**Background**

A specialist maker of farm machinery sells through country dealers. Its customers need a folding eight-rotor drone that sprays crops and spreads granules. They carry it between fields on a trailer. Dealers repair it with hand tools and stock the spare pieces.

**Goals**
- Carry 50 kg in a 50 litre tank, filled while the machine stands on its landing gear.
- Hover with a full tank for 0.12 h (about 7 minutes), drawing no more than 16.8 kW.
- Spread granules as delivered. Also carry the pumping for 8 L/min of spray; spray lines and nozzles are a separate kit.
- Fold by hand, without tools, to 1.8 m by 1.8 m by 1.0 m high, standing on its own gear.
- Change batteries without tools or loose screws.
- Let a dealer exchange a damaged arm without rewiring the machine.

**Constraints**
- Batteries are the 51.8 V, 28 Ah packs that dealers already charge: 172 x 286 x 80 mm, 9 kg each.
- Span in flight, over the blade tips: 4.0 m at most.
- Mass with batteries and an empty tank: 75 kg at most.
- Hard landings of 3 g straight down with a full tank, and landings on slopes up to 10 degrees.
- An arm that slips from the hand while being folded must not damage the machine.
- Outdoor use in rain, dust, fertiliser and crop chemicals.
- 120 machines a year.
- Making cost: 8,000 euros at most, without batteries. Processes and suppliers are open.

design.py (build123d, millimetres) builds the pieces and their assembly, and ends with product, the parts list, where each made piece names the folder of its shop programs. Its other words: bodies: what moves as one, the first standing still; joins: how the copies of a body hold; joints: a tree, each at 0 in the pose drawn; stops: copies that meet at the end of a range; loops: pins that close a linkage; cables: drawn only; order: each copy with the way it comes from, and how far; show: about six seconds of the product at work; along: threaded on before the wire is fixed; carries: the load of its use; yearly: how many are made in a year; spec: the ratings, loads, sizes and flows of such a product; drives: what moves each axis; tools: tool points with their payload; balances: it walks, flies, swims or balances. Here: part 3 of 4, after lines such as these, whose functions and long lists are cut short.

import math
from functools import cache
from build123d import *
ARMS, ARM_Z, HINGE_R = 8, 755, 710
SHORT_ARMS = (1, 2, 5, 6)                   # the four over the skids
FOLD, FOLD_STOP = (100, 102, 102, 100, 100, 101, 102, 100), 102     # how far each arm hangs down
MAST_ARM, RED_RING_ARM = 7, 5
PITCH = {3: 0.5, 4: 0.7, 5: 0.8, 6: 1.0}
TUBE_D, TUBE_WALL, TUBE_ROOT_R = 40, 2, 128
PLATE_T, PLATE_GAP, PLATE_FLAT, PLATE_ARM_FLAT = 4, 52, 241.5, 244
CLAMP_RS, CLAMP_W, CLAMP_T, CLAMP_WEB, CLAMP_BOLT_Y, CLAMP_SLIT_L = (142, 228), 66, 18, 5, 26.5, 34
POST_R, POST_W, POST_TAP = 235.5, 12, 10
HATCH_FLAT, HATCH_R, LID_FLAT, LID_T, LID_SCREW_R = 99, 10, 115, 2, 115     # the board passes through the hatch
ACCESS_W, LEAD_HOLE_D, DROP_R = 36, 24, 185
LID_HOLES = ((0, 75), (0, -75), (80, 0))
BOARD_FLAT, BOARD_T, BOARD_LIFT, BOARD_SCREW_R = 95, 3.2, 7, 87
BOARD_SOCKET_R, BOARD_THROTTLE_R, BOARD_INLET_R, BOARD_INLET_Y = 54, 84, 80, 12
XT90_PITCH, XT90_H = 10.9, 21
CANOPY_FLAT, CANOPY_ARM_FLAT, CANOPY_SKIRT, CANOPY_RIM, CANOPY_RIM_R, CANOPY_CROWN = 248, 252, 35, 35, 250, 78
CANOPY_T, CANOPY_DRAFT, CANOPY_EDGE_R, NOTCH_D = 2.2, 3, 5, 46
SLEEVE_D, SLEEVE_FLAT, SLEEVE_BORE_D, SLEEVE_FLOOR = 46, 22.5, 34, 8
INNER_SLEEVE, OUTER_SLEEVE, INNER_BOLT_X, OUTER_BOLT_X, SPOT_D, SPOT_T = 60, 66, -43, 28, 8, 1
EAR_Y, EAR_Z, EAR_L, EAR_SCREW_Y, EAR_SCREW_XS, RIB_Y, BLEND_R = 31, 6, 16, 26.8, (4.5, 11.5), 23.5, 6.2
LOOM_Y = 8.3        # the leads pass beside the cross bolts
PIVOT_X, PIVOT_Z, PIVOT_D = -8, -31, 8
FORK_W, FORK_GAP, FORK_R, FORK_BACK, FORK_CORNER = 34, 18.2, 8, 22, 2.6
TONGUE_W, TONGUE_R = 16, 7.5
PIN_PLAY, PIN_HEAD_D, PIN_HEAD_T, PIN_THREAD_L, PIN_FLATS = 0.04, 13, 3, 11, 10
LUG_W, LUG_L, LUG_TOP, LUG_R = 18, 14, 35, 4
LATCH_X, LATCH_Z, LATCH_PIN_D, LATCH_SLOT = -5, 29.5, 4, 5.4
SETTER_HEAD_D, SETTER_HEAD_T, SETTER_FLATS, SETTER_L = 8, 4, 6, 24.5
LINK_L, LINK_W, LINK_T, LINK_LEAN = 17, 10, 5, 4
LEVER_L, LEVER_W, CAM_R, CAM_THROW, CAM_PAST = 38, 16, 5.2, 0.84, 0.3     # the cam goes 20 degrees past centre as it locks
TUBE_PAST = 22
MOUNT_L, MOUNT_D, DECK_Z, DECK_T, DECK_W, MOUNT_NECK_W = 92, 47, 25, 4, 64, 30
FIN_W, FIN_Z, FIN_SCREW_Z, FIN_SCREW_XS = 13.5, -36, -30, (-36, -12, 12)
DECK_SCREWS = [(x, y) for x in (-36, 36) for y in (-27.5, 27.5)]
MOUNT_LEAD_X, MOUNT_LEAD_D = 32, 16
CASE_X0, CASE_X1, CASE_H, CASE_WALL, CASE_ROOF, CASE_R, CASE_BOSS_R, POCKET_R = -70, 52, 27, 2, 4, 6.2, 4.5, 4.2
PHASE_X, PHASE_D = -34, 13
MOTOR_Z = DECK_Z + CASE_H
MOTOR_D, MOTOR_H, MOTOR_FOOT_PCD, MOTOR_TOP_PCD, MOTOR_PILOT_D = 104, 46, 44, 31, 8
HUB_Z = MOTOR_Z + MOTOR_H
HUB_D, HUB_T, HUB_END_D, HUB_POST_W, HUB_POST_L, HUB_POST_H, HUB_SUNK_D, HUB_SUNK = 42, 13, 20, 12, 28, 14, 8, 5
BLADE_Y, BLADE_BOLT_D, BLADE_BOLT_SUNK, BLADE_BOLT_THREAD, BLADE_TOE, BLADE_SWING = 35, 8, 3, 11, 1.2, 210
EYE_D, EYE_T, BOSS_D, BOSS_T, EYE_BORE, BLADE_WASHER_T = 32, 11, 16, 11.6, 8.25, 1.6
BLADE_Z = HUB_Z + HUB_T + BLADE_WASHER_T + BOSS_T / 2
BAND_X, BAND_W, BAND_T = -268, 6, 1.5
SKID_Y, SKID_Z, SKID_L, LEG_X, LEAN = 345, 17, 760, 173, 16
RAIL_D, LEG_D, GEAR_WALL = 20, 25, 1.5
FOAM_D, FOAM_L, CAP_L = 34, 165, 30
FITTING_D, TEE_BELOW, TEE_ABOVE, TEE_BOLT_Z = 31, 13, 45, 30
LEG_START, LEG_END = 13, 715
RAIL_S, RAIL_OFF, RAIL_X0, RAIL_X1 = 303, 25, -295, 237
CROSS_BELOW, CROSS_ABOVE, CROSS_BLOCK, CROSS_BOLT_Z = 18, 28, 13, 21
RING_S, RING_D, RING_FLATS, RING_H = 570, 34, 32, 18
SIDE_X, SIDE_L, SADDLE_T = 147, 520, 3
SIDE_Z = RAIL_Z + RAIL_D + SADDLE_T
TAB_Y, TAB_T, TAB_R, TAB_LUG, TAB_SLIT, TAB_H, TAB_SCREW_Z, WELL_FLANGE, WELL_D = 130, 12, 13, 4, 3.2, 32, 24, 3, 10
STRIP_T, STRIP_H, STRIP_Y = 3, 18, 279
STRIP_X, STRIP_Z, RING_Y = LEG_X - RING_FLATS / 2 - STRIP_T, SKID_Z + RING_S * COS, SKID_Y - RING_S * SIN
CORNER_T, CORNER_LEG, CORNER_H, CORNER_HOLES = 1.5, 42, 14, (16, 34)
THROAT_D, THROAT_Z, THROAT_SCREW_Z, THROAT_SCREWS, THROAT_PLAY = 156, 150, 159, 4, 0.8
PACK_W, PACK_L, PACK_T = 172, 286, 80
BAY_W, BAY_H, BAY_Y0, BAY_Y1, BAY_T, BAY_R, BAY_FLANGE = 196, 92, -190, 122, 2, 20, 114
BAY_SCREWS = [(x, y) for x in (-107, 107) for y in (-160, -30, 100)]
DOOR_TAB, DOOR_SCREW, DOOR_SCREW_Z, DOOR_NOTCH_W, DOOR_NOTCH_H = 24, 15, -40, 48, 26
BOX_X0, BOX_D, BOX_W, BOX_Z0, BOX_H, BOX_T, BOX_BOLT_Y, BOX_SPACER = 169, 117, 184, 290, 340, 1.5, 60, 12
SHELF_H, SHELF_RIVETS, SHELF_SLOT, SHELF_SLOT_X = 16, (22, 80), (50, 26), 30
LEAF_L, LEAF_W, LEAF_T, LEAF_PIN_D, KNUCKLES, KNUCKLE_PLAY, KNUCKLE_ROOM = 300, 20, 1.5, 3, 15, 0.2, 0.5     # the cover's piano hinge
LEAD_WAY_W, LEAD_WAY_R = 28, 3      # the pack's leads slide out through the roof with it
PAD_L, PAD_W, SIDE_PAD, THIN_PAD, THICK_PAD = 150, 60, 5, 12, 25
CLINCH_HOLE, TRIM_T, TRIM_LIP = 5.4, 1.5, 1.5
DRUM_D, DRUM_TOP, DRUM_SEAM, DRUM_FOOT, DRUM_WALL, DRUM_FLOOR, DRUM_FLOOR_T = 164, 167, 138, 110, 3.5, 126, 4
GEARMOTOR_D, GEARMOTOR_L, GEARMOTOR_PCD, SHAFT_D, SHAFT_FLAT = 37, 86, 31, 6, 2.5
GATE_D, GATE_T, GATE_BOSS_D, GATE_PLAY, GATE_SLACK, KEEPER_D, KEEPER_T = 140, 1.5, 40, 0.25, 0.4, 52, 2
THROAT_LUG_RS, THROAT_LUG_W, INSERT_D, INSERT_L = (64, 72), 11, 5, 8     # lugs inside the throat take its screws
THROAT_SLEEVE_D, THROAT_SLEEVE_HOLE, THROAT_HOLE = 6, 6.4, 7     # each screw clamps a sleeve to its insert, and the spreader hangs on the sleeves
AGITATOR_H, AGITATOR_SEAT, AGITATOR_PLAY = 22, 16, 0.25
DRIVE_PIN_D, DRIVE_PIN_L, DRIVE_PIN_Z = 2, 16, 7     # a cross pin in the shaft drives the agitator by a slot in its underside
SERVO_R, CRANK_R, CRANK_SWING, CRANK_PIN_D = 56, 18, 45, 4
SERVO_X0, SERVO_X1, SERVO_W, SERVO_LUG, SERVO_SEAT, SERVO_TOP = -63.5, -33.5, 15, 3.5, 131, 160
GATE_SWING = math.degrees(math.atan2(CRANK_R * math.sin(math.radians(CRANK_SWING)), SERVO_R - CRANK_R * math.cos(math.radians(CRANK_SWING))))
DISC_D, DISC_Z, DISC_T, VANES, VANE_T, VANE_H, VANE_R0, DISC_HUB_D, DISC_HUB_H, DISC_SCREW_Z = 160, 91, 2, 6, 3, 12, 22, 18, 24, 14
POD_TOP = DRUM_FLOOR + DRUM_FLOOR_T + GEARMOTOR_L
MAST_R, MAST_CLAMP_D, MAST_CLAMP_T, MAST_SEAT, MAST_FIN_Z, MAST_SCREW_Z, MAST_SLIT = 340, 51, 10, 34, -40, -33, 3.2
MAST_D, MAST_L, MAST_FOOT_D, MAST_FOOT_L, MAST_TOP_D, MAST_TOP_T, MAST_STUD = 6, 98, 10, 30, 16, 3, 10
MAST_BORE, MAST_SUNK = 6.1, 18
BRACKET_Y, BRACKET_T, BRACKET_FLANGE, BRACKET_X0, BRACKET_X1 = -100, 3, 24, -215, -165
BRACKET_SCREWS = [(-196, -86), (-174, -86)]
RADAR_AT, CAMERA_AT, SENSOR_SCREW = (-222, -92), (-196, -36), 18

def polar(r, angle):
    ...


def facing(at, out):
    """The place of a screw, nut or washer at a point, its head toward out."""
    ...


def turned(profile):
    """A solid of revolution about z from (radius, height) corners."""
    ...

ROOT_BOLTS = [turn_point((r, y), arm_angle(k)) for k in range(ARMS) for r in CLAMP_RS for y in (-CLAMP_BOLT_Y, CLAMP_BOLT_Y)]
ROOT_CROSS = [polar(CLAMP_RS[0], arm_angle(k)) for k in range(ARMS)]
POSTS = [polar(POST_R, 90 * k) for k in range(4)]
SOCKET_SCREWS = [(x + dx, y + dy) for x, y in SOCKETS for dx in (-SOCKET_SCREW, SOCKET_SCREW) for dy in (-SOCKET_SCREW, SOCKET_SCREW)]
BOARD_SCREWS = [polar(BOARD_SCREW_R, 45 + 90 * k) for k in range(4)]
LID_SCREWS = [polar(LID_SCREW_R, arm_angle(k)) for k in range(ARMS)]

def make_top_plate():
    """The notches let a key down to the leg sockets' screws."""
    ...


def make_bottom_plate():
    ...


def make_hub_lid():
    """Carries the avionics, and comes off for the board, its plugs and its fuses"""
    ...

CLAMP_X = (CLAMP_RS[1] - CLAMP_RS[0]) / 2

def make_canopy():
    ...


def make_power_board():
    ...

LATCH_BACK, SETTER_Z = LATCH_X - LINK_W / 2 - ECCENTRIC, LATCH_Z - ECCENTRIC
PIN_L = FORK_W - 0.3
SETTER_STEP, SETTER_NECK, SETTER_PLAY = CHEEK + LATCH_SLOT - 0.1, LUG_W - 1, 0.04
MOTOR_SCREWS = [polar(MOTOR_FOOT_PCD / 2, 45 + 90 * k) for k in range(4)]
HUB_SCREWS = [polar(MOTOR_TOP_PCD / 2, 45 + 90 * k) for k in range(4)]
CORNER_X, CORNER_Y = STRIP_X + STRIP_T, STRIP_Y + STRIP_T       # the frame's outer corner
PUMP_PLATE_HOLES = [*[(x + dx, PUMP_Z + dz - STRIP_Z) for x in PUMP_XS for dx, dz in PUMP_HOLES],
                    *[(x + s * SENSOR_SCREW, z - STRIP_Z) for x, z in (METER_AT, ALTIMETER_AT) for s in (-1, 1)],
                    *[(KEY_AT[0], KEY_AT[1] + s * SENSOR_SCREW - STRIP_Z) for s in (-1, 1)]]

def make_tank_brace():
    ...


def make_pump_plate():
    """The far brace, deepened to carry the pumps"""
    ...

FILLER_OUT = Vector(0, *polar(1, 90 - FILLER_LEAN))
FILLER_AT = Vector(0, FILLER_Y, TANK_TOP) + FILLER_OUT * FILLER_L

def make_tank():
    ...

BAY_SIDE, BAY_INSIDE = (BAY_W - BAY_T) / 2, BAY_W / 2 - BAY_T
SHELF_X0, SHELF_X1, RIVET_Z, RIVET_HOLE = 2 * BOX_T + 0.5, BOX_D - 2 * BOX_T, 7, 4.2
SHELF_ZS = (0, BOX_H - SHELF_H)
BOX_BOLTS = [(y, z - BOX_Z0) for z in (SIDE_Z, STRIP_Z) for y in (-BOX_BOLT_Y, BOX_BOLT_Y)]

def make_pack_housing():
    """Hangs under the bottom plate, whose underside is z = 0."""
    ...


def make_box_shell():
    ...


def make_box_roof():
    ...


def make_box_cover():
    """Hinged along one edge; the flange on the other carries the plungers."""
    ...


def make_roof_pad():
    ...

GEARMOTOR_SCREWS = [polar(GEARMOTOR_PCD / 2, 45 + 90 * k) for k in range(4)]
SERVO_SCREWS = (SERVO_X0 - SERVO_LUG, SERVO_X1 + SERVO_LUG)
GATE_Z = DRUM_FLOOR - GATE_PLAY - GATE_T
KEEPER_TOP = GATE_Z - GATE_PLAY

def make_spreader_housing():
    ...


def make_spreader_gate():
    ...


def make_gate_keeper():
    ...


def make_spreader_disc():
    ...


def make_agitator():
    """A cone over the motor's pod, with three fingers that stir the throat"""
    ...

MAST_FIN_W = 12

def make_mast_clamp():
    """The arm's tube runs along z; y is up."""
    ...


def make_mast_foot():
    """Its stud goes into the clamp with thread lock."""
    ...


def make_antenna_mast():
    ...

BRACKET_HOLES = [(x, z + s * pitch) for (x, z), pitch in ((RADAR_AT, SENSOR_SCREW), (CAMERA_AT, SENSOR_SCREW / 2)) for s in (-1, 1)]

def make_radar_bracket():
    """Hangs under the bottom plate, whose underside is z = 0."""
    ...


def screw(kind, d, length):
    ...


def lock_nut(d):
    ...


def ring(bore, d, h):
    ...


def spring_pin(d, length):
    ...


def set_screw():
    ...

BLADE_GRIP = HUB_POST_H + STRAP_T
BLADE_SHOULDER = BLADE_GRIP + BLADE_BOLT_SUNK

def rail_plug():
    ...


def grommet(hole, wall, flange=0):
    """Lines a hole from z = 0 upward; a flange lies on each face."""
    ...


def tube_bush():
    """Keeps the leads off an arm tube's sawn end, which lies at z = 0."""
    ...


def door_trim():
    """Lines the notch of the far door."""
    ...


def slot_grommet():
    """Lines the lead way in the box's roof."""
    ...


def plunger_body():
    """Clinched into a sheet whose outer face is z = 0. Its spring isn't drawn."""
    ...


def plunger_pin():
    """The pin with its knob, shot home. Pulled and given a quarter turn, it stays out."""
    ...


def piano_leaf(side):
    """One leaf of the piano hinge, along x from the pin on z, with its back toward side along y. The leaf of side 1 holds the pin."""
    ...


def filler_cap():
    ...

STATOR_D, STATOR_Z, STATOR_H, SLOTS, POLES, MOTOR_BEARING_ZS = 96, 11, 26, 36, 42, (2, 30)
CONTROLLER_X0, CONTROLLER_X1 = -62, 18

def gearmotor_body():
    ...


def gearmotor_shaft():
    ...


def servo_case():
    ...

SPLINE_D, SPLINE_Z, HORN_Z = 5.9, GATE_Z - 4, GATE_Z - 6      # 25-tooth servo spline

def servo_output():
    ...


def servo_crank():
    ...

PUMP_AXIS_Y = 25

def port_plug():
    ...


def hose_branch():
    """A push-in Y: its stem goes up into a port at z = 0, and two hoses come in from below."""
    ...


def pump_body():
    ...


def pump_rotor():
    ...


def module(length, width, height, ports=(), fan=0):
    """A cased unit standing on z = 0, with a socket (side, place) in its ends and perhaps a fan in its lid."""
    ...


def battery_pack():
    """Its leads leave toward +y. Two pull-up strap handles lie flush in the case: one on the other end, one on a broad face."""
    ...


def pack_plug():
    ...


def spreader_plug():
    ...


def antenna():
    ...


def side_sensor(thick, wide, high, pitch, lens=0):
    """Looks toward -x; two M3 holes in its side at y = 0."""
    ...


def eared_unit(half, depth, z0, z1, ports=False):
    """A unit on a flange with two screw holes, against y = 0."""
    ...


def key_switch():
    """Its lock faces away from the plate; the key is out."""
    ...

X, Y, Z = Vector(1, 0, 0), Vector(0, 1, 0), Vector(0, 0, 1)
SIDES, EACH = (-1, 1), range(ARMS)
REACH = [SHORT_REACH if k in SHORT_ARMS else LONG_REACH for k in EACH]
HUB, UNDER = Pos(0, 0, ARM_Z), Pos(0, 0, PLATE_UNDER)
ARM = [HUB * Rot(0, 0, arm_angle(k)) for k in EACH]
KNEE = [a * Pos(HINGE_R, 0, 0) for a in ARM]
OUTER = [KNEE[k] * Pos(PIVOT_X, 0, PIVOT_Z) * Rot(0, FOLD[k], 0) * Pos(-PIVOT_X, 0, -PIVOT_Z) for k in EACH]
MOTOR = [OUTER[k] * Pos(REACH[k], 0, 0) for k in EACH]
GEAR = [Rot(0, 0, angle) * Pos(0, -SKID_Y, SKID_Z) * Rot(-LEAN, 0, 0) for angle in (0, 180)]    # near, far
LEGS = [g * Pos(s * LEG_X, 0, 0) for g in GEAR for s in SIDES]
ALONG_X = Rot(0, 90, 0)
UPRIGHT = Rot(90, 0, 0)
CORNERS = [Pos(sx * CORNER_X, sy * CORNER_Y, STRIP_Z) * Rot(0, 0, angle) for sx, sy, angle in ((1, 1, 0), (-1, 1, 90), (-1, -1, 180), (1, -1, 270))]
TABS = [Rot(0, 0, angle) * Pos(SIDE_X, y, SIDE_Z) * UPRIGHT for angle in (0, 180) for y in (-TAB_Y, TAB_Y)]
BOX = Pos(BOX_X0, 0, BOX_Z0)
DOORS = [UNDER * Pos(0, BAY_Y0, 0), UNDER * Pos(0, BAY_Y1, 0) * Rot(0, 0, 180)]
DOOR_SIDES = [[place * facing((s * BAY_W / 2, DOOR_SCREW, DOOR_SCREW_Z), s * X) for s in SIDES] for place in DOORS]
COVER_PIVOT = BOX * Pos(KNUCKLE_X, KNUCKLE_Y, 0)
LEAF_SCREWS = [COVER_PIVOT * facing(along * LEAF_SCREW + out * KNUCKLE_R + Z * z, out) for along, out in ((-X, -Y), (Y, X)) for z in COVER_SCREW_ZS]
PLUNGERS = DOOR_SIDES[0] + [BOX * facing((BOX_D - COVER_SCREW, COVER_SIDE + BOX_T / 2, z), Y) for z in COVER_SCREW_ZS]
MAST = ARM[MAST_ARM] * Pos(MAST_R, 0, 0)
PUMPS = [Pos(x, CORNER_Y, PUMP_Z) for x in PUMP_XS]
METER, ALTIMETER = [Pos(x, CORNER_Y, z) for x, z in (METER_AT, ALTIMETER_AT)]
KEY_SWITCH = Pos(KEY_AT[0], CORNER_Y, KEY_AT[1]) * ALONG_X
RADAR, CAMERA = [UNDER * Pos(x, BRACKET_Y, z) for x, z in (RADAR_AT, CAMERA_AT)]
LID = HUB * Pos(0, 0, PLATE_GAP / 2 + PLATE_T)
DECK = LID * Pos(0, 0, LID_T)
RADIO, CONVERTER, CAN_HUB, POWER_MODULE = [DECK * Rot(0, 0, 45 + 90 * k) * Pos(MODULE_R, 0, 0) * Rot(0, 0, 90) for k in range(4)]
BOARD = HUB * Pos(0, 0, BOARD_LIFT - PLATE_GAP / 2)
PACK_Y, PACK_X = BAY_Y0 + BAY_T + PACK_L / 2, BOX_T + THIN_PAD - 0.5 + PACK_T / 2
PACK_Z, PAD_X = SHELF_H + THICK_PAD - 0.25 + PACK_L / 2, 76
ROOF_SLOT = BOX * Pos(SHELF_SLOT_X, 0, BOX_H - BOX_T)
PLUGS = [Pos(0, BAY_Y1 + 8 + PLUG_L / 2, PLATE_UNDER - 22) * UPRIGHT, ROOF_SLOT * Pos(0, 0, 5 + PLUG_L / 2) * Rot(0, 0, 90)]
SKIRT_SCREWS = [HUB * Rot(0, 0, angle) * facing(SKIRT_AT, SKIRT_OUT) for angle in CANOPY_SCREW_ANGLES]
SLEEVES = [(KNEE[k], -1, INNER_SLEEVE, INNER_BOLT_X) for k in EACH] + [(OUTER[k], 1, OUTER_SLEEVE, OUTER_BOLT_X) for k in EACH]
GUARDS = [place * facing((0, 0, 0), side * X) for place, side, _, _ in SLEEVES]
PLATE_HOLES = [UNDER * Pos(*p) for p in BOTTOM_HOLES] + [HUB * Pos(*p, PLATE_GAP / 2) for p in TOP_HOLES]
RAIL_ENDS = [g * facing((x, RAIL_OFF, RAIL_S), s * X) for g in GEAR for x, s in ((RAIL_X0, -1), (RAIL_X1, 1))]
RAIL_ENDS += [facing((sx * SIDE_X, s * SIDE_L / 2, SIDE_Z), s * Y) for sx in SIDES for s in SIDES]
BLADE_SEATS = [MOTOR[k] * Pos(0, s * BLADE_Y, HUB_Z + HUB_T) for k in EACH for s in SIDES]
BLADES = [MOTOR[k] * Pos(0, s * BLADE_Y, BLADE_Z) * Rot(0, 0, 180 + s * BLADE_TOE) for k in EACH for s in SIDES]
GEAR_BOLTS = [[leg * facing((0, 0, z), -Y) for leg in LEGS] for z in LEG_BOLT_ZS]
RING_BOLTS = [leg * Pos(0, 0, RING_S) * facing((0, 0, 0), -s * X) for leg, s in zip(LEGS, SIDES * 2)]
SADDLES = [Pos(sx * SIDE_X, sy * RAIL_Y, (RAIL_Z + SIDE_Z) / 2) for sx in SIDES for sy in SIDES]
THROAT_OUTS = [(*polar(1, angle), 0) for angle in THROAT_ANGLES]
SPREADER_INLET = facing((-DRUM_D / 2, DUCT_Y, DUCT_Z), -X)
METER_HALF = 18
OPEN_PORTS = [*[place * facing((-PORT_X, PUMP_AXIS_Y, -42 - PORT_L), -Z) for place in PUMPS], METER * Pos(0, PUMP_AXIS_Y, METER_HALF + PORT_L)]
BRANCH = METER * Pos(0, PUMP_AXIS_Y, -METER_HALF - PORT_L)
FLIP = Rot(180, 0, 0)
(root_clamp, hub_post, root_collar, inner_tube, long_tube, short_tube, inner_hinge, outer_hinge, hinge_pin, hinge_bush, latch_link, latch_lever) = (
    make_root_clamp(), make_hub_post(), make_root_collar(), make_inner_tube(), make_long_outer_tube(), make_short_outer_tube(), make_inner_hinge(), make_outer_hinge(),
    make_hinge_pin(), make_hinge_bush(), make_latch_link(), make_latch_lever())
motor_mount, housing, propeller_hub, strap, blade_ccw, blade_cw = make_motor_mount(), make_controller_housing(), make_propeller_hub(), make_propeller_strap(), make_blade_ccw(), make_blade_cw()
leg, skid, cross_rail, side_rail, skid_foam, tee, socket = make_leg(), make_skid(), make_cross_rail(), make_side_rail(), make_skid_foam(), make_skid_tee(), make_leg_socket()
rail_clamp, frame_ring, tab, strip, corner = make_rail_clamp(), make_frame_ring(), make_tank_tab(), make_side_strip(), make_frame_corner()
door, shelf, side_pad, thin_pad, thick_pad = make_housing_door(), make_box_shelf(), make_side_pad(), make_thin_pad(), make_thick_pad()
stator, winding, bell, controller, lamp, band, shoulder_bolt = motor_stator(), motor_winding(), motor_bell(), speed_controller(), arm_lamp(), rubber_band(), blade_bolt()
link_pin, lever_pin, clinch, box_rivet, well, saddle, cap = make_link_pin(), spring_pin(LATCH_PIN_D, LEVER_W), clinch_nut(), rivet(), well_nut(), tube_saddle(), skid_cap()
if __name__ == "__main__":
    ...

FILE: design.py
    guard, mount_grommet, phase_grommet, plate_grommet = grommet(SLEEVE_BORE_D, SLEEVE_FLOOR), grommet(MOUNT_LEAD_D, DECK_T), grommet(PHASE_D, CASE_ROOF), grommet(LEAD_HOLE_D, PLATE_T, 1.2)
    end_plug, pack, plug, pump, pump_bell, bush, blank = rail_plug(), battery_pack(), pack_plug(), pump_body(), pump_rotor(), tube_bush(), port_plug()
    roof_pad, plunger, plunger_knob = make_roof_pad(), plunger_body(), plunger_pin()
    insert = turned([(2, -INSERT_L), (INSERT_D / 2, -INSERT_L), (INSERT_D / 2, 0), (2, 0)])
    top, floor = PLATE_GAP / 2 + PLATE_T, DRUM_FLOOR + DRUM_FLOOR_T
    assembly = Compound(children=[
        UNDER * make_bottom_plate(),  # Bottom plate-1
        HUB * Pos(0, 0, PLATE_GAP / 2) * make_top_plate(),  # Top plate-1
        *[place * plate_grommet for place in PLATE_HOLES],  # Plate grommet
        LID * make_hub_lid(),  # Hub lid-1
        *[DECK * Pos(x, y, 0) * screw("ISO7380", 4, 6) for x, y in LID_SCREWS],  # Lid screw, thread lock
        *[LID * Pos(x, y, 0) * grommet(LEAD_HOLE_D, LID_T, 1.2) for x, y in LID_HOLES],  # Lid grommet
        *[a * Pos(CLAMP_RS[0] + CLAMP_X, 0, 0) * root_clamp for a in ARM],  # Root clamp
        *[HUB * Pos(x, y, top) * screw("ISO4762", 6, 40) for x, y in ROOT_BOLTS],  # Root bolt, thread lock
        *[UNDER * Pos(x, y, 0) * FLIP * screw("ISO7380", 6, 12) for x, y in ROOT_BOLTS],  # Root screw, thread lock
        *[HUB * Pos(x, y, top) * screw("ISO4762", 5, 55) for x, y in ROOT_CROSS],  # Root cross bolt, thread lock
        *[HUB * Rot(0, 0, 90 * k) * Pos(POST_R, 0, 0) * hub_post for k in range(4)],  # Hub post
        *[HUB * facing((x, y, s * top), s * Z) * screw("ISO7380", 4, 12) for s in SIDES for x, y in POSTS],  # Post screw, thread lock
        HUB * make_canopy(),  # Canopy-1

        *[place * screw("ISO7380", 4, 12) for place in SKIRT_SCREWS],  # Canopy screw, nylon patch
        *[place * Pos(0, 0, -CANOPY_T - 3) * ring(4.2, 10, 3) for place in SKIRT_SCREWS],  # Canopy buffer
        *[a * Pos(CANOPY_ARM_FLAT, 0, 0) * ALONG_X * root_collar for a in ARM],  # Root collar
        BOARD * make_power_board(),  # Power board-1
        *[BOARD * Pos(x, y, -BOARD_LIFT) * ring(3.2, 7, BOARD_LIFT) for x, y in BOARD_SCREWS],  # Board spacer
        *[BOARD * Pos(x, y, BOARD_T) * screw("ISO4762", 3, 14) for x, y in BOARD_SCREWS],  # Board screw, thread lock
        DECK * module(72, 48, 22, [(s, y) for s in SIDES for y in (-14, 0, 14)]),  # Flight controller-1
        RADIO * module(60, 44, 20, [(-1, -8), (-1, 8), (1, 0)], 30),  # Radio link-1
        CONVERTER * module(62, 40, 18, [(-1, 0), (1, -8), (1, 8)]),  # Converter-1
        CAN_HUB * module(60, 44, 14, [(s, y) for s in SIDES for y in (-12, 0, 12)]),  # CAN hub-1
        POWER_MODULE * module(54, 35, 14, [(-1, 0), (1, 0)]),  # Power module-1

        *[a * Pos(TUBE_ROOT_R, 0, 0) * ALONG_X * inner_tube for a in ARM],  # Inner tube
        *[knee * inner_hinge for knee in KNEE],  # Inner hinge
        *[outer * outer_hinge for outer in OUTER],  # Outer hinge
        *[outer * facing((PIVOT_X, s * TONGUE_W / 2, PIVOT_Z), s * Y) * hinge_bush for outer in OUTER for s in SIDES],  # Hinge bush
        *[knee * facing((PIVOT_X, FORK_W / 2, PIVOT_Z), Y) * hinge_pin for knee in KNEE],  # Hinge pin
        *[knee * facing((PIVOT_X, -FORK_W / 2, PIVOT_Z), -Y) * ring(6.4, 12, 1.6) for knee in KNEE],  # Hinge washer
        *[knee * facing((PIVOT_X, -FORK_W / 2 - 1.6, PIVOT_Z), -Y) * lock_nut(6) for knee in KNEE],  # Hinge nut
        *[knee * Pos(LATCH_X, 0, LATCH_Z) * UPRIGHT * latch_link for knee in KNEE],  # Latch link
        *[knee * Location(Plane((LATCH_X, LUG_W / 2, SETTER_Z), -X, Y)) * link_pin for knee in KNEE],  # Link pin
        *[knee * facing((LATCH_X, -LUG_W / 2, SETTER_Z), -Y) * lock_nut(4) for knee in KNEE],  # Link nut
        *[knee * Pos(LATCH_X, 0, LATCH_Z + LINK_L) * UPRIGHT * latch_lever for knee in KNEE],  # Latch lever
        *[knee * facing((LATCH_X, -LEVER_W / 2, LATCH_Z + LINK_L), Y) * lever_pin for knee in KNEE],  # Lever pin
        *[at * Pos(way * (length - x), s * EAR_SCREW_Y, EAR_Z) * screw("ISO4762", 3, 12) for at, way, length, _ in SLEEVES for s in SIDES for x in EAR_SCREW_XS],  # Pinch screw, thread lock
        *[at * Pos(x, 0, SLEEVE_FLAT - SPOT_T) * screw("ISO4762", 4, 50) for at, _, _, x in SLEEVES],  # Sleeve bolt
        *[at * Pos(x, 0, -SLEEVE_FLAT) * FLIP * lock_nut(4) for at, _, _, x in SLEEVES],  # Sleeve nut
        GUARDS[RED_RING_ARM] * guard,  # Red lead guard-1
        *[place * guard for i, place in enumerate(GUARDS) if i != RED_RING_ARM],  # Lead guard
        *[OUTER[k] * Pos(SLEEVE_FLOOR, 0, 0) * ALONG_X * long_tube for k in EACH if k not in SHORT_ARMS],  # Long outer tube
        *[OUTER[k] * Pos(SLEEVE_FLOOR, 0, 0) * ALONG_X * short_tube for k in SHORT_ARMS],  # Short outer tube
        *[place * bush for place in [a * facing((TUBE_ROOT_R, 0, 0), -X) for a in ARM] + [m * facing((TUBE_PAST, 0, 0), X) for m in MOTOR]],  # Tube liner

        *[m * motor_mount for m in MOTOR],  # Motor mount
        *[m * facing((x, -FIN_W / 2, FIN_SCREW_Z), -Y) * screw("ISO4762", 4, 14) for m in MOTOR for x in FIN_SCREW_XS],  # Mount screw, thread lock
        *[m * Pos(0, 0, DECK_Z) * housing for m in MOTOR],  # Controller housing
        *[m * Pos(x, y, DECK_Z - DECK_T) * FLIP * screw("ISO4762", 4, 12) for m in MOTOR for x, y in DECK_SCREWS],  # Deck screw, thread lock
        *[m * Pos(MOUNT_LEAD_X, 0, DECK_Z - DECK_T) * mount_grommet for m in MOTOR],  # Mount grommet
        *[m * Pos(PHASE_X, 0, MOTOR_Z - CASE_ROOF) * phase_grommet for m in MOTOR],  # Phase grommet
        *[m * Pos(0, 0, DECK_Z) * controller for m in MOTOR],  # Speed controller
        *[m * Pos(MOUNT_L / 2, 0, 0) * ALONG_X * lamp for m in MOTOR],  # Arm lamp
        *[m * Pos(0, 0, MOTOR_Z) * stator for m in MOTOR],  # Motor stator
        *[m * Pos(0, 0, MOTOR_Z) * winding for m in MOTOR],  # Motor winding
        *[m * Pos(0, 0, MOTOR_Z + z) * ring(12, 28, 8) for m in MOTOR for z in MOTOR_BEARING_ZS],  # Motor bearing
        *[m * Pos(0, 0, MOTOR_Z) * bell for m in MOTOR],  # Motor rotor
        *[m * Pos(x, y, MOTOR_Z - CASE_ROOF) * FLIP * screw("ISO4762", 4, 12) for m in MOTOR for x, y in MOTOR_SCREWS],  # Motor screw, thread lock
        *[m * Pos(0, 0, HUB_Z) * propeller_hub for m in MOTOR],  # Propeller hub
        *[m * Pos(x, y, HUB_Z + HUB_T - HUB_SUNK) * screw("ISO4762", 4, 14) for m in MOTOR for x, y in HUB_SCREWS],  # Hub screw, thread lock
        *[m * Pos(0, 0, HUB_Z + HUB_T + HUB_POST_H) * strap for m in MOTOR],  # Propeller strap
        *[place * blade_ccw for i, place in enumerate(BLADES) if i // 2 % 2 == 1],  # Blade CCW
        *[place * blade_cw for i, place in enumerate(BLADES) if i // 2 % 2 == 0],  # Blade CW
        *[seat * ring(8.4, 16, BLADE_WASHER_T) for seat in BLADE_SEATS],  # Nylon washer
        *[seat * Pos(0, 0, BLADE_WASHER_T + BOSS_T) * ring(8.4, 16, HUB_POST_H - BLADE_WASHER_T - BOSS_T) for seat in BLADE_SEATS],  # Wave spring
        *[seat * Pos(0, 0, BLADE_GRIP) * shoulder_bolt for seat in BLADE_SEATS],  # Pivot bolt, thread lock
        *[MOTOR[k] * Pos(BAND_X, 0, 0) * Rot(0, 0, 180 * (1 - k % 2)) * band for k in EACH],  # Transport band

        *[g * Pos(-SKID_L / 2, 0, 0) * ALONG_X * skid for g in GEAR],  # Skid
        *[g * Pos(-FOAM_L / 2, 0, 0) * ALONG_X * skid_foam for g in GEAR],  # Skid foam
        *[g * facing((s * SKID_L / 2, 0, 0), s * X) * cap for g in GEAR for s in SIDES],  # Skid cap
        *[place * tee for place in LEGS],  # Skid tee
        *[place * Pos(0, 0, LEG_START) * leg for place in LEGS],  # Leg
        *[place * Pos(0, 0, RAIL_S) * rail_clamp for place in LEGS],  # Rail clamp
        *[place * Pos(0, 0, RING_S) * frame_ring for place in LEGS],  # Frame ring
        *[place * Pos(0, 0, LEG_END) * socket for place in LEGS],  # Leg socket
        *[place * Pos(0, 0, FITTING_D / 2) * screw("ISO7380", 4, 40) for row in GEAR_BOLTS for place in row],  # Leg bolt
        *[place * Pos(0, 0, -FITTING_D / 2) * FLIP * lock_nut(4) for row in GEAR_BOLTS for place in row],  # Leg nut
        *[UNDER * Pos(x, y, PLATE_T) * screw("ISO4762", 5, 12) for x, y in SOCKET_SCREWS],  # Socket screw, thread lock
        *[g * Pos(RAIL_X0, RAIL_OFF, RAIL_S) * ALONG_X * cross_rail for g in GEAR],  # Cross rail
        *[place * Pos(0, RAIL_OFF, RAIL_S + CROSS_BLOCK) * screw("ISO7380", 4, 40) for place in LEGS],  # Rail bolt
        *[place * Pos(0, RAIL_OFF, RAIL_S - CROSS_BELOW) * FLIP * lock_nut(4) for place in LEGS],  # Rail nut
        *[Pos(s * SIDE_X, SIDE_L / 2, SIDE_Z) * UPRIGHT * side_rail for s in SIDES],  # Side rail
        *[place * end_plug for place in RAIL_ENDS],  # Rail plug
        *[place * saddle for place in SADDLES],  # Rail saddle
        *[place * Pos(0, 0, RAIL_D + SADDLE_T / 2) * screw("ISO4762", 4, 50) for place in SADDLES],  # Saddle bolt
        *[place * Pos(0, 0, -RAIL_D - SADDLE_T / 2) * FLIP * lock_nut(4) for place in SADDLES],  # Saddle nut
        *[Rot(0, 0, angle) * Location(Plane((STRIP_X, 0, STRIP_Z), Y, X)) * strip for angle in (180, 0)],  # Side strip
        *[place * Pos(0, 0, RING_FLATS / 2 + STRIP_T) * screw("ISO7380", 4, 40) for place in RING_BOLTS],  # Ring bolt
        *[place * Pos(0, 0, -RING_FLATS / 2) * FLIP * lock_nut(4) for place in RING_BOLTS],  # Ring nut
        Pos(0, -STRIP_Y, STRIP_Z) * UPRIGHT * make_tank_brace(),  # Tank brace-1
        Pos(0, CORNER_Y, STRIP_Z) * UPRIGHT * make_pump_plate(),  # Pump plate-1
        *[place * corner for place in CORNERS],  # Frame corner
        *[place * facing(out * CORNER_T - along * h, out) * screw("ISO7380", 3, 5) for place in CORNERS for out, along in ((X, Y), (Y, X)) for h in CORNER_HOLES],  # Corner screw, thread lock

        make_tank(),  # Tank-1
        Location(Plane(FILLER_AT, X, FILLER_OUT)) * filler_cap(),  # Filler cap-1
        *[place * tab for place in TABS],  # Tank tab
        *[place * facing((-TAB_R, TAB_SCREW_Z, 0), X) * well for place in TABS],  # Well nut
        *[place * facing((2 * TAB_LUG + TAB_SLIT - TAB_R, TAB_SCREW_Z, 0), X) * screw("ISO4762", 5, 25) for place in TABS],  # Tab screw
        make_spreader_housing(),  # Spreader housing-1
        *[facing(Vector(out) * THROAT_LUG_RS[0] + Z * THROAT_SCREW_Z, -Vector(out)) * insert for out in THROAT_OUTS],  # Throat insert
        *[facing(Vector(out) * THROAT_LUG_RS[1] + Z * THROAT_SCREW_Z, out) * ring(4.2, THROAT_SLEEVE_D, DRUM_D / 2 - THROAT_LUG_RS[1]) for out in THROAT_OUTS],  # Throat sleeve
        *[facing(Vector(out) * DRUM_D / 2 + Z * THROAT_SCREW_Z, out) * screw("ISO7380", 4, 16) for out in THROAT_OUTS],  # Throat screw, nylon patch
        SPREADER_INLET * spreader_plug(),  # Spreader plug-1
        Pos(0, 0, floor) * gearmotor_body(),  # Disc motor-1
        Pos(0, 0, floor) * gearmotor_shaft(),  # Disc motor shaft-1
        facing((-DRIVE_PIN_L / 2, 0, POD_TOP + DRIVE_PIN_Z), X) * spring_pin(DRIVE_PIN_D, DRIVE_PIN_L),  # Agitator pin-1
        Pos(0, 0, POD_TOP) * make_agitator(),  # Agitator-1
        Pos(0, 0, POD_TOP + AGITATOR_H) * screw("ISO7380", 3, 12),  # Agitator screw, thread lock-1
        Pos(0, 0, GATE_Z) * Rot(0, 0, -GATE_SWING) * make_spreader_gate(),  # Spreader gate-1
        Pos(0, 0, KEEPER_TOP - KEEPER_T) * make_gate_keeper(),  # Gate keeper-1
        *[Pos(x, y, KEEPER_TOP - KEEPER_T) * FLIP * screw("ISO4762", 3, 14) for x, y in GEARMOTOR_SCREWS],  # Keeper screw, thread lock
        servo_case(),  # Gate servo-1
        Pos(-SERVO_R, 0, 0) * servo_output(),  # Gate servo output-1
        Pos(-SERVO_R, 0, 0) * Rot(0, 0, CRANK_SWING) * servo_crank(),  # Gate crank-1
        Pos(-SERVO_R, 0, HORN_Z) * FLIP * screw("ISO7380", 3, 6),  # Crank screw, thread lock-1
        *[Pos(x, 0, SERVO_SEAT - 2) * FLIP * screw("TAPPING", 2.2, 6.5) for x in SERVO_SCREWS],  # Servo screw
        Pos(0, 0, DISC_Z) * make_spreader_disc(),  # Spreader disc-1
        facing((SHAFT_FLAT + 6, 0, DISC_Z + DISC_SCREW_Z), X) * set_screw(),  # Disc set screw, thread lock-1
        *[place * pump for place in PUMPS],  # Pump
        *[place * Pos(0, PUMP_AXIS_Y, 0) * pump_bell for place in PUMPS],  # Pump rotor
        METER * eared_unit(13, 40, -METER_HALF, METER_HALF, True),  # Flow meter-1
        BRANCH * hose_branch(),  # Hose branch-1
        *[place * blank for place in OPEN_PORTS],  # Port plug
        ALTIMETER * eared_unit(30, 60, -28, -10),  # Height radar-1
        KEY_SWITCH * key_switch(),  # Key switch-1
        *[facing((x, CORNER_Y + 3, STRIP_Z + z), Y) * screw("ISO7380", 4, 8) for x, z in PUMP_PLATE_HOLES],  # Pump screw, thread lock

        UNDER * make_pack_housing(),  # Pack housing-1
        *[UNDER * Pos(x, y, -BAY_T) * FLIP * screw("ISO7380", 4, 6) for x, y in BAY_SCREWS],  # Housing screw, thread lock
        *[place * door for place in DOORS],  # Housing door
        *[DOORS[1] * facing((s * (BAY_INSIDE - BAY_T), DOOR_SCREW, DOOR_SCREW_Z), -s * X) * clinch for s in SIDES],  # Door nut
        *[place * screw("ISO7380", 4, 6) for place in DOOR_SIDES[1]],  # Door screw, nylon patch
        BOX * make_box_shell(),  # Box shell-1
        BOX * Pos(0, 0, SHELF_ZS[0]) * shelf,  # Box shelf-1
        BOX * Pos(0, 0, SHELF_ZS[1]) * make_box_roof(),  # Box roof-1
        *[BOX * facing((x, s * BOX_W / 2, z + RIVET_Z), s * Y) * box_rivet for s in SIDES for z in SHELF_ZS for x in SHELF_RIVETS],  # Box rivet
        BOX * Pos(BOX_D, 0, 0) * make_box_cover(),  # Box cover-1
        COVER_PIVOT * Rot(0, 0, 180) * piano_leaf(1),  # Box hinge half-1
        COVER_PIVOT * Rot(0, 0, 90) * piano_leaf(-1),  # Cover hinge half-1
        *[place * Pos(0, 0, -LEAF_T - BOX_T) * FLIP * clinch for place in LEAF_SCREWS],  # Cover nut
        *[place * screw("ISO7380", 4, 6) for place in LEAF_SCREWS],  # Cover screw, nylon patch
        *[place * plunger for place in PLUNGERS],  # Plunger body
        *[place * plunger_knob for place in PLUNGERS],  # Plunger pin
        *[BOX * facing((0, y, z), -X) * ring(5.3, 12, BOX_SPACER) for y, z in BOX_BOLTS],  # Box spacer
        *[BOX * facing((-BOX_SPACER - RAIL_D, y, z), -X) * screw("ISO7380", 5, 40) for y, z in BOX_BOLTS[:2]],  # Lower box bolt
        *[BOX * facing((-BOX_SPACER - STRIP_T, y, z), -X) * screw("ISO7380", 5, 25) for y, z in BOX_BOLTS[2:]],  # Upper box bolt
        *[BOX * facing((BOX_T, y, z), X) * lock_nut(5) for y, z in BOX_BOLTS],  # Box nut
        UNDER * Pos(0, PACK_Y, -THIN_PAD) * Rot(0, 0, 90) * thin_pad,  # Thin pad-1
        BOX * Pos(BOX_T, 0, PACK_Z) * ALONG_X * thin_pad,  # Thin pad-2
        *[BOX * Pos(PAD_X, s * ((LEAD_WAY_W + PAD_W) / 2 + 2 * TRIM_LIP), BOX_H - BOX_T - THIN_PAD) * roof_pad for s in SIDES],  # Roof pad
        *[BOX * Location(Plane((PACK_X, s * (BOX_W / 2 - BOX_T), PACK_Z), Z, -s * Y)) * side_pad for s in SIDES],  # Side pad
        UNDER * Pos(0, BAY_Y1 - BAY_T, -DOOR_NOTCH_H - 2 - PAD_W / 2) * UPRIGHT * thick_pad,  # Thick pad-1
        BOX * Pos(BOX_D - BOX_T - THICK_PAD, 0, PACK_Z) * ALONG_X * thick_pad,  # Thick pad-2
        BOX * Pos(PAD_X, 0, SHELF_H) * Rot(0, 0, 90) * thick_pad,  # Thick pad-3
        UNDER * Pos(0, PACK_Y, BAY_T - BAY_H + PACK_T / 2) * pack,  # Battery pack-1
        BOX * Location(Plane((PACK_X, 0, PACK_Z), -Y, -X)) * pack,  # Battery pack-2
        *[place * plug for place in PLUGS],  # Pack plug
        DOORS[1] * door_trim(),  # Door trim-1
        ROOF_SLOT * slot_grommet(),  # Roof grommet-1

        MAST * Location(Plane((0, 0, 0), Y, X)) * make_mast_clamp(),  # Mast clamp-1
        MAST * facing((0, -MAST_FIN_W / 2, MAST_SCREW_Z), -Y) * screw("ISO4762", 3, 12),  # Mast screw, thread lock-1
        MAST * Pos(0, 0, MAST_SEAT) * make_mast_foot(),  # Mast foot-1
        MAST * Pos(0, 0, MAST_SEAT + MAST_FOOT_L - MAST_SUNK) * make_antenna_mast(),  # Antenna mast-1
        MAST * Pos(0, 0, MAST_SEAT + MAST_L) * antenna(),  # GNSS antenna-1
        UNDER * make_radar_bracket(),  # Radar bracket-1
        *[UNDER * Pos(x, y, -BRACKET_T) * FLIP * screw("ISO7380", 4, 8) for x, y in BRACKET_SCREWS],  # Bracket screw, thread lock
        RADAR * side_sensor(22, 80, 56, SENSOR_SCREW),  # Obstacle radar-1
        CAMERA * side_sensor(24, 28, 28, SENSOR_SCREW / 2, 16),  # Camera-1
        *[UNDER * facing((x, BRACKET_Y - BRACKET_T, z), -Y) * screw("ISO7380", 3, 8) for x, z in BRACKET_HOLES],  # Sensor screw, thread lock
    ])


# ================================================================ The product
def at(place, *point):
    return [round(v, 3) for v in (place * Pos(*point)).position]


def way(place, direction):
    return [round(v, 6) for v in (place * Pos(Vector(direction))).position - place.position]


def copies(name, count, first=0):
    return [f"{name}-{first + i + 1}" for i in range(count)]


def of_arm(name, k, count=1):
    return copies(name, count, k * count)


def outer_tube_name(k):
    short = k in SHORT_ARMS
    return f"{'Short' if short else 'Long'} outer tube-{sum((i in SHORT_ARMS) == short for i in range(k + 1))}"


def blade_names(k):
    return copies("Blade CCW" if k % 2 else "Blade CW", 2, k // 2 * 2)


def guard_name(i):
    return "Red lead guard-1" if i == RED_RING_ARM else f"Lead guard-{i + (i < RED_RING_ARM)}"


def band_travel(k):
    return REACH[k] - OUTER_SLEEVE + BAND_X - BAND_W / 2


def made(name, material, finish, **more):
    return name, {"folder": name.lower().replace(" ", "_"), "material": material, "finish": finish, **more}


def bought(name, what, finish, grams, material=None, **more):
    return name, {"bought": what, "finish": finish, "grams": grams, **({"material": material} if material else {}), **more}


def thread(d, start, end, male=False):
    return {"male": male, "d": d, "pitch": PITCH[d], "from": list(start), "to": list(end)}


def put(names, place=Pos(), direction=Z, travel=30):
    return {"put": [names] if isinstance(names, str) else names, "from": way(place, direction), "travel": travel}


AL, AL7, AL5 = "aluminium 6061-T6", "aluminium 7075-T6", "aluminium 5052-H32"
CARBON, BLACK, PLASTIC, RUBBER = "#2f3032 anodised aluminium", "#1c1d1e anodised aluminium", "#1b1c1d plastic", "black rubber"
MOTOR_UNIT, DISC_UNIT = "brushless outrunner motor 9626, 100 rpm/V, 14S, 5 kW peak, two 6001 ball bearings", "brushless geared motor 37 mm 52 V 100 W 1000 rpm, shaft at both ends, one cross-drilled, with driver and hall encoder"
SERVO_UNIT, PUMP_UNIT = "waterproof servo 12 V 1.2 N m with potentiometer", "brushless motor 52 V 60 W with driver and diaphragm pump head, 5 L/min in free flow, 1 MPa at most, push-in ports for 12 mm hose"
PLUNGER_UNIT = "self-clinching indexing plunger, stainless, 5 mm pin, 6 mm stroke, sprung home with 6 to 15 N, pull knob with rest position"
HINGE_UNIT = "piano hinge 40 x 1.5 x 300, anodised aluminium with a 3 mm stainless pin"
# Screws have a nylon patch in place of thread lock where they come out for service, or pass through ASA, which thread lock cracks.
STANDARD = {
    "ISO4762 M6x40": ["Root bolt, thread lock"], "ISO7380 M6x12": ["Root screw, thread lock"], "ISO4762 M5x55": ["Root cross bolt, thread lock"], "ISO4762 M4x50": ["Sleeve bolt", "Saddle bolt"],
    "ISO4762 M4x14": ["Mount screw, thread lock", "Hub screw, thread lock"], "ISO4762 M4x12": ["Deck screw, thread lock", "Motor screw, thread lock"], "ISO4762 M3x12": ["Pinch screw, thread lock", "Mast screw, thread lock"],
    "ISO4762 M3x14": ["Board screw, thread lock", "Keeper screw, thread lock"], "ISO4762 M5x12": ["Socket screw, thread lock"], "ISO4762 M5x25": ["Tab screw"],
    "ISO7380 M4x12": ["Post screw, thread lock", "Canopy screw, nylon patch"], "ISO7380 M4x40": ["Leg bolt", "Rail bolt", "Ring bolt"], "ISO7380 M3x5": ["Corner screw, thread lock"],
    "ISO7380 M4x6": ["Lid screw, thread lock", "Housing screw, thread lock", "Door screw, nylon patch", "Cover screw, nylon patch"], "ISO7380 M4x8": ["Pump screw, thread lock", "Bracket screw, thread lock"],
    "ISO7380 M3x8": ["Sensor screw, thread lock"], "ISO7380 M3x6": ["Crank screw, thread lock"], "ISO7380 M3x12": ["Agitator screw, thread lock"], "ISO7380 M4x16": ["Throat screw, nylon patch"],
    "ISO7380 M5x40": ["Lower box bolt"], "ISO7380 M5x25": ["Upper box bolt"], "TAPPING 2.2x6.5": ["Servo screw"], "ISO4026 M4x6": ["Disc set screw, thread lock"],
    "ISO10511 M4": ["Link nut", "Sleeve nut", "Leg nut", "Rail nut", "Saddle nut", "Ring nut"], "ISO7040 M5": ["Box nut"], "ISO7040 M6": ["Hinge nut"], "CLINCH M4": ["Door nut", "Cover nut"],
    "ISO7089 M6": ["Hinge washer"], "RIVET 4x3": ["Box rivet"],
}
pieces = dict([
    *[made(name, AL7, CARBON) for name in ("Bottom plate", "Top plate", "Hub lid", "Inner tube", "Long outer tube", "Short outer tube", "Leg", "Skid", "Cross rail", "Side rail", "Side strip", "Tank brace", "Pump plate", "Antenna mast")],
    *[made(name, AL, BLACK) for name in ("Root clamp", "Hub post", "Controller housing", "Skid tee", "Leg socket", "Rail clamp", "Frame ring", "Tank tab")],
    *[made(name, AL7, BLACK) for name in ("Inner hinge", "Outer hinge", "Latch lever", "Propeller hub", "Propeller strap")],
    *[made(name, AL5, BLACK) for name in ("Box shell", "Box shelf", "Box roof", "Box cover", "Radar bracket")],
    *[made(name, AL5, "#2e2b20 anodised aluminium") for name in ("Pack housing", "Housing door")],
    *[made(name, "stainless steel 304", "stainless steel") for name in ("Latch link", "Frame corner", "Spreader gate", "Gate keeper")],
    *[made(name, "foam", "#333333 foam") for name in ("Skid foam", "Side pad", "Thin pad", "Thick pad", "Roof pad")],
    *[made(name, "PA6-GF30", "#1f2523 plastic") for name in ("Blade CCW", "Blade CW")],
    *[made(name, "PA12", PLASTIC) for name in ("Spreader housing", "Agitator")],
    made("Motor mount", AL, BLACK), made("Canopy", "ASA", "#dc1a2c plastic"), made("Root collar", "rubber EPDM", RUBBER), made("Tank", "HDPE", "#f1f0f2 plastic"),
    made("Hinge pin", "stainless steel 420", "stainless steel", threads=[thread(6, (0, 0, -PIN_L - 2), (0, 0, -PIN_L - PIN_THREAD_L), True)]), made("Hinge bush", "phosphor bronze", "bronze"),
    made("Link pin", "stainless steel 303", "stainless steel", threads=[thread(4, (0, 0, -SETTER_NECK), (0, 0, -SETTER_L), True)]),
    made("Mast clamp", AL, BLACK, threads=[thread(5, (0, MAST_SEAT, 0), (0, TUBE_D / 2, 0))]), made("Mast foot", AL, BLACK, threads=[thread(5, (0, 0, -2), (0, 0, -MAST_STUD), True)]),
    made("Spreader disc", "stainless steel 304", "stainless steel"), made("Power board", "FR4", "black plastic"),

    *[(name, {"bought": size, "finish": "stainless steel"}) for size, names in STANDARD.items() for name in names],
    ("Nylon washer", {"bought": "NYLON M8", "finish": "white plastic"}), ("Throat insert", {"bought": "INSERT M4x8", "finish": "brass"}),
    bought("Lever pin", "ISO 8748 coiled spring pin 4 x 16, stainless", "stainless steel", 1.2, "stainless spring steel 301"),
    bought("Agitator pin", "ISO 8748 coiled spring pin 2 x 16, stainless", "stainless steel", 0.3, "stainless spring steel 301"),
    bought("Pivot bolt, thread lock", "ISO 7379 shoulder screw 8 x 20 M6, 12.9, zinc flake", "zinc steel", 15.5, threads=[thread(6, (0, 0, -BLADE_SHOULDER), (0, 0, -BLADE_SHOULDER - BLADE_BOLT_THREAD), True)]),
    bought("Motor stator", MOTOR_UNIT, "dark grey paint", 560, threads=[thread(4, (x, y, 0), (x, y, 9)) for x, y in MOTOR_SCREWS]),
    bought("Motor winding", MOTOR_UNIT, "copper", 260), bought("Motor bearing", MOTOR_UNIT, "steel", 21),
    bought("Motor rotor", MOTOR_UNIT, BLACK, 430, threads=[thread(4, (x, y, MOTOR_H), (x, y, MOTOR_H - 7)) for x, y in HUB_SCREWS]),
    bought("Speed controller", "potted sensorless speed controller 14S 120 A", PLASTIC, 190), bought("Arm lamp", "LED navigation lamp cap for 40 mm clamp, 5 V 1 W", "#c9c9bd plastic", 18, "PC"),
    bought("Transport band", "natural rubber band 6 x 1.5", "#e6dfcc rubber", 5, "rubber"),
    *[bought(name, "silicone cable bush for a 34 mm hole", finish, 2, "silicone") for name, finish in (("Lead guard", RUBBER), ("Red lead guard", "#c8503c rubber"))],
    *[bought(name, f"EPDM cable grommet for a {d} mm hole", RUBBER, 0.5, "rubber") for name, d in (("Plate grommet", LEAD_HOLE_D), ("Lid grommet", LEAD_HOLE_D), ("Mount grommet", MOUNT_LEAD_D), ("Phase grommet", PHASE_D))],
    bought("Tube liner", "EPDM cable bush for 40 x 2 tube", RUBBER, 2, "rubber"), bought("Door trim", "EPDM edge trim for 2 mm sheet", RUBBER, 1, "rubber"),
    bought("Roof grommet", "EPDM grommet strip for 1.5 mm sheet", RUBBER, 2.5, "rubber"), bought("Spreader plug", "waterproof panel socket with its plug, 7 poles, 60 V 15 A", PLASTIC, 14),
    bought("Throat sleeve", "stainless spacer 6 x 4.2 x 10", "stainless steel", 1.1, "stainless steel 303"),
    bought("Hose branch", "push-in Y with stem, 12 mm", PLASTIC, 12, "acetal (POM)"), bought("Port plug", "push-in blanking plug 12 mm", PLASTIC, 3, "acetal (POM)"),
    bought("Rail plug", "rubber end plug for 20 x 1.5 tube", RUBBER, 1.5, "rubber"), bought("Wave spring", "wave spring 16 x 8.4, free height 2, 50 N/mm", "stainless steel", 0.5, "stainless spring steel 301"),
    bought("Canopy buffer", "EPDM washer 10 x 4 x 3", RUBBER, 0.3, "rubber"), bought("Board spacer", "nylon spacer 7 x 3.2 x 7", "white plastic", 0.3, "PA6"),
    bought("Box spacer", "aluminium spacer 12 x 5.3 x 12", BLACK, 1.5, AL), bought("Rail saddle", "nylon cross saddle for 20 mm tubes", PLASTIC, 1, "PA6"),
    bought("Skid cap", "rubber ferrule for 20 mm tube", RUBBER, 17, "rubber"), bought("Filler cap", "vented push-on EPDM tank cap 84 mm", RUBBER, 55, "rubber"),
    bought("Well nut", "EPDM well nut M5 with brass insert", RUBBER, 3, "rubber", threads=[thread(5, (0, 0, -8), (0, 0, -16))]),
    bought("Flight controller", "agricultural flight controller with IMU, compass input, safety switch input and barometer, 5 V 5 W", "#2a2c30 paint", 90), bought("Radio link", "radio and video link 12 V 8 W with fan", PLASTIC, 75),
    bought("Converter", "step-down converter 14S to 12 V 15 A", PLASTIC, 100), bought("CAN hub", "CAN hub, cased circuit board with 12 connectors, 12 V 1 W", PLASTIC, 45), bought("Power module", "power module, step-down converter 14S to 5 V 3 A", PLASTIC, 45),
    bought("GNSS antenna", "GNSS receiver and compass 5 V 1 W", "white plastic", 45),
    bought("Obstacle radar", "obstacle radar 24 GHz 12 V 2 W", PLASTIC, 130, threads=[thread(3, (0, 0, s * SENSOR_SCREW), (0, 7, s * SENSOR_SCREW)) for s in SIDES]),
    bought("Camera", "FPV camera 12 V 2 W", PLASTIC, 35, threads=[thread(3, (0, 0, s * SENSOR_SCREW / 2), (0, 7, s * SENSOR_SCREW / 2)) for s in SIDES]),
    bought("Key switch", "sealed key switch in a case with two flange holes, key comes out only in the off position", PLASTIC, 40),
    bought("Height radar", "terrain radar 24 GHz 12 V 2 W", PLASTIC, 90), bought("Flow meter", "turbine flow meter 1 to 10 L/min, 5 V, push-in ports for 12 mm hose", PLASTIC, 50),
    bought("Battery pack", "lithium battery pack 14S 51.8 V 28 Ah in a hard plastic case with two strap handles, with protection board, fuse and thermistor", "#26282c plastic", 9000, "PC"),
    bought("Plunger body", PLUNGER_UNIT, "stainless steel", 8), bought("Plunger pin", PLUNGER_UNIT, "stainless steel", 17),
    bought("Box hinge half", HINGE_UNIT, BLACK, 47), bought("Cover hinge half", HINGE_UNIT, BLACK, 29),
    bought("Pack plug", "anti-spark connector, plug and socket, 10 mm contacts, 60 V 180 A", PLASTIC, 70),
    bought("Disc motor", DISC_UNIT, "steel", 380, threads=[thread(3, (x, y, 0), (x, y, 7)) for x, y in GEARMOTOR_SCREWS]), bought("Disc motor shaft", DISC_UNIT, "steel", 30, threads=[thread(3, (0, 0, GEARMOTOR_L + AGITATOR_SEAT), (0, 0, GEARMOTOR_L + AGITATOR_SEAT - 8))]),
    bought("Gate servo", SERVO_UNIT, PLASTIC, 32), bought("Gate servo output", SERVO_UNIT, "brass", 4, threads=[thread(3, (0, 0, SPLINE_Z), (0, 0, SPLINE_Z + 6))]),
    bought("Gate crank", "aluminium servo horn, 25-tooth spline, 18 mm, with 4 mm pin", "aluminium", 3, AL), bought("Pump", PUMP_UNIT, PLASTIC, 320), bought("Pump rotor", PUMP_UNIT, BLACK, 70),
])

bodies, joints, stops, joins, drives, cables, arm_groups = {"frame": []}, [], [], [], [], [], []


def hinge(name, on, members, place, point, axis, **more):
    bodies[name] = members
    joints.append({"name": name, "type": "hinge", "on": on, "moves": name, "at": at(place, *point), "axis": way(place, axis), **more})


def slide(*where, **more):
    hinge(*where, type="slide", **more)


def cable(d, finish, *legs):
    """Each leg: body, place, then points with their directions."""
    cables.append({"d": d, "finish": finish, "through": [[body, at(place, *p), way(place, Vector(v).normalized())] for body, place, *points in legs for p, v in points]})


for k in EACH:
    n, knee, outer, motor = k + 1, KNEE[k], OUTER[k], MOTOR[k]
    arm, link, lever, rotor = f"fold {n}", f"latch link {n}", f"latch lever {n}", f"rotor {n}"
    one = lambda name: f"{name}-{n}"
    tube, bushes, bearings, raised = outer_tube_name(k), of_arm("Hinge bush", k, 2), of_arm("Motor bearing", k, 2), {arm: -FOLD[k]}
    freed = {**raised, f"band {n}.slide": band_travel(k), f"band {n}.turn": 180}
    hinge(arm, "frame", [one("Outer hinge"), *bushes, *of_arm("Pinch screw, thread lock", ARMS + k, 4), *of_arm("Sleeve bolt", ARMS + k), *of_arm("Sleeve nut", ARMS + k), tube, one("Motor mount"),
                         *of_arm("Mount screw, thread lock", k, 3), one("Controller housing"), *of_arm("Deck screw, thread lock", k, 4), one("Speed controller"), one("Arm lamp"), one("Motor stator"),
                         guard_name(ARMS + k), *of_arm("Tube liner", ARMS + k), one("Mount grommet"), one("Phase grommet"),
                         one("Motor winding"), *bearings, *of_arm("Motor screw, thread lock", k, 4)], knee, (PIVOT_X, 0, PIVOT_Z), Y, range=[-FOLD[k], FOLD_STOP - FOLD[k]], holds_by="hand")
    hinge(link, "frame", [one("Latch link")], knee, (LATCH_X, 0, LATCH_Z), Y, range=[-LINK_LEAN, 90], after={**raised, lever: -180}, holds_by="hand")
    hinge(lever, link, [one("Latch lever"), one("Lever pin")], knee, (LATCH_X, 0, LATCH_Z + LINK_L), Y, range=[-180, 0], holds_by="hand")
    hinge(rotor, arm, [one("Motor rotor"), one("Propeller hub"), *of_arm("Hub screw, thread lock", k, 4), one("Propeller strap"), *of_arm("Nylon washer", k, 2), *of_arm("Wave spring", k, 2),
                       *of_arm("Pivot bolt, thread lock", k, 2)], motor, (0, 0, HUB_Z), Z, after=freed)
    for s, side, name, washer in zip(SIDES, "ab", blade_names(k), of_arm("Wave spring", k, 2)):
        hinge(f"blade {n}{side}", rotor, [name], motor, (0, s * BLADE_Y, BLADE_Z), -s * Z, range=[0, BLADE_SWING], after=freed, holds_by=[washer, name])
    bodies[f"band {n}"] = [one("Transport band")]
    joints.append({"name": f"band {n}", "type": "turn-slide", "on": arm, "moves": f"band {n}", "at": at(motor, BAND_X, 0, 0), "axis": way(motor, -X),
                   "range": {"slide": [0, band_travel(k)], "turn": [0, 180]}, "after": {f"band {n}.slide": band_travel(k)}, "holds_by": [one("Transport band"), tube]})
    stops += [{"joint": arm, "at": angle - FOLD[k], "between": [one("Outer hinge"), one("Inner hinge")]} for angle in (0, FOLD_STOP)]
    drives.append({"joint": rotor, "by": [one("Motor stator"), one("Motor rotor")], "rated": 5.5, "peak": 10, "speed": 4600 * 6})
    joins += [*[[bush, one("Outer hinge"), "press"] for bush in bushes], [one("Lever pin"), one("Latch lever"), "press"],
              [one("Inner hinge"), one("Inner tube"), "clamp"], [one("Outer hinge"), tube, "clamp"], [one("Motor mount"), tube, "clamp"], [one("Root collar"), one("Inner tube"), "press"],
              [one("Speed controller"), one("Motor mount"), "glue"], [one("Arm lamp"), one("Motor mount"), "glue"],
              [one("Mount grommet"), one("Motor mount"), "press"], [one("Phase grommet"), one("Controller housing"), "press"],
              [guard_name(k), one("Inner hinge"), "press"], [guard_name(ARMS + k), one("Outer hinge"), "press"],
              [one("Root clamp"), one("Inner tube"), "clamp"], [one("Tube liner"), one("Inner tube"), "press"], [*of_arm("Tube liner", ARMS + k), tube, "press"]]
    arm_groups.append([
        {"group": f"motor {n}", "steps": [{"put": [one("Controller housing")]}, put(one("Phase grommet"), motor), put([one("Motor stator"), one("Motor winding"), *bearings, one("Motor rotor")], motor),
                                          put(of_arm("Motor screw, thread lock", k, 4), motor, -Z, 40)]},
        {"group": f"arm {n}", "steps": [
            {"put": [one("Outer hinge")]}, *[put(bush, knee, s * Y) for bush, s in zip(bushes, SIDES)], put(one("Inner hinge"), knee, Z, 60), put(one("Hinge pin"), knee, Y, 60),
            put(one("Hinge washer"), knee, -Y), put(one("Hinge nut"), knee, -Y), put(one("Latch link"), knee), put(one("Link pin"), knee, Y, 40), put(one("Link nut"), knee, -Y), put(one("Latch lever"), knee),
            put(one("Lever pin"), knee, Y), put(guard_name(k), knee, -X, 70), put(guard_name(ARMS + k), outer, X, 70), put(one("Inner tube"), knee, -X, 70), put(tube, outer, X, 70),
            *[step for i, place in ((k, knee), (ARMS + k, outer)) for step in (put(of_arm("Sleeve bolt", i), place, Z, 60), put(of_arm("Sleeve nut", i), place, -Z, 15), put(of_arm("Pinch screw, thread lock", i, 4), place))],
            *[put("Mast clamp-1", knee, -X, 230), put("Mast screw, thread lock-1", knee, -Y)] * (k == MAST_ARM), put(one("Root collar"), knee, -X, 140),
            put(one("Tube liner"), knee, -X), put(of_arm("Tube liner", ARMS + k), outer, X),
            put(one("Motor mount"), motor, X, 80), put(of_arm("Mount screw, thread lock", k, 3), motor, -Y), put(one("Mount grommet"), motor), put(one("Speed controller"), motor), put(f"@motor {n}", motor, Z, 40),
            put(of_arm("Deck screw, thread lock", k, 4), motor, -Z, 70), put(one("Arm lamp"), motor, X), put(one("Propeller hub"), motor), put(of_arm("Hub screw, thread lock", k, 4), motor),
            put(of_arm("Nylon washer", k, 2), motor), *[put(name, motor, Z, 50) for name in blade_names(k)[::1 if k % 2 else -1]], put(of_arm("Wave spring", k, 2), motor),
            put(one("Propeller strap"), motor), put(of_arm("Pivot bolt, thread lock", k, 2), motor), {"put": [one("Transport band")], "in_place": "wound"}]}])     # the band is stretched on over the motor
    for d, colour, pole, z, r, rise in ((4.5, "red", 1, -1.5, BOARD_SOCKET_R, 40), (4.5, "black", -1, -1.5, BOARD_SOCKET_R, 40), (3, "white", 0, 2.5, BOARD_THROTTLE_R, 20)):
        foot, y, e = BOARD_LIFT + BOARD_T - PLATE_GAP / 2, LOOM_Y + 2.3 * pole, 3.6 * pole
        cable(d, f"{colour} rubber", ("frame", ARM[k], ((r, pole * XT90_PITCH / 2, foot), Z), ((r + 18, pole * XT90_PITCH / 2, foot + rise), X), ((TUBE_ROOT_R + 4, y, z), X), ((HINGE_R - 60, y, z), X), ((HINGE_R - 9, y, z), X)),
              (arm, outer, ((9, y, z), X), ((60, y, z), X)), (arm, motor, ((-40, y, z), X), ((MOUNT_LEAD_X - 15, e, z), X), ((MOUNT_LEAD_X + 1, e, 19), Z), ((CONTROLLER_X1, e, DECK_Z + 8 - z), -X)))
    cable(12, "#77787a fabric", ("frame", knee, ((-50, LOOM_Y, 0), X), ((-9, LOOM_Y, 0), X)), (arm, outer, ((9, LOOM_Y, 0), X), ((50, LOOM_Y, 0), X)))
    cable(2, "white rubber", (arm, motor, ((CONTROLLER_X1, 0, DECK_Z + 12), X), ((MOUNT_LEAD_X + 4, 0, DECK_Z - 2), -Z), ((MOUNT_L / 2 + 7, 0, 0), X)))
    for x, y in [polar(2.4, 120 * i) for i in range(3)]:
        cable(4, "black rubber", (arm, motor, ((PHASE_X + x, y, DECK_Z + 8), Z), ((PHASE_X + x, y, MOTOR_Z + 2), Z), ((PHASE_X + x - 1, y, MOTOR_Z + STATOR_Z - 3), Z)))

WORLD = Pos()
hinge("spreader disc", "frame", ["Disc motor shaft-1", "Spreader disc-1", "Disc set screw, thread lock-1", "Agitator pin-1", "Agitator-1", "Agitator screw, thread lock-1"], WORLD, (0, 0, DISC_Z), Z)
hinge("gate crank", "frame", ["Gate servo output-1", "Gate crank-1", "Crank screw, thread lock-1"], WORLD, (-SERVO_R, 0, GATE_Z), -Z, range=[0, 2 * CRANK_SWING])
hinge("gate", "frame", ["Spreader gate-1"], WORLD, (0, 0, GATE_Z), Z)
for n, place in enumerate(PUMPS, 1):
    hinge(f"pump {n}", "frame", [f"Pump rotor-{n}"], place, (0, PUMP_AXIS_Y, 30), Z)
    drives.append({"joint": f"pump {n}", "by": [f"Pump-{n}", f"Pump rotor-{n}"], "rated": 0.16, "peak": 0.35, "speed": 3000 * 6})
drives += [{"joint": "spreader disc", "by": ["Disc motor-1", "Disc motor shaft-1"], "rated": 0.8, "peak": 1.8, "speed": 1000 * 6},
           {"joint": "gate crank", "by": ["Gate servo-1", "Gate servo output-1"], "rated": 0.4, "peak": 1.2, "speed": 300}]
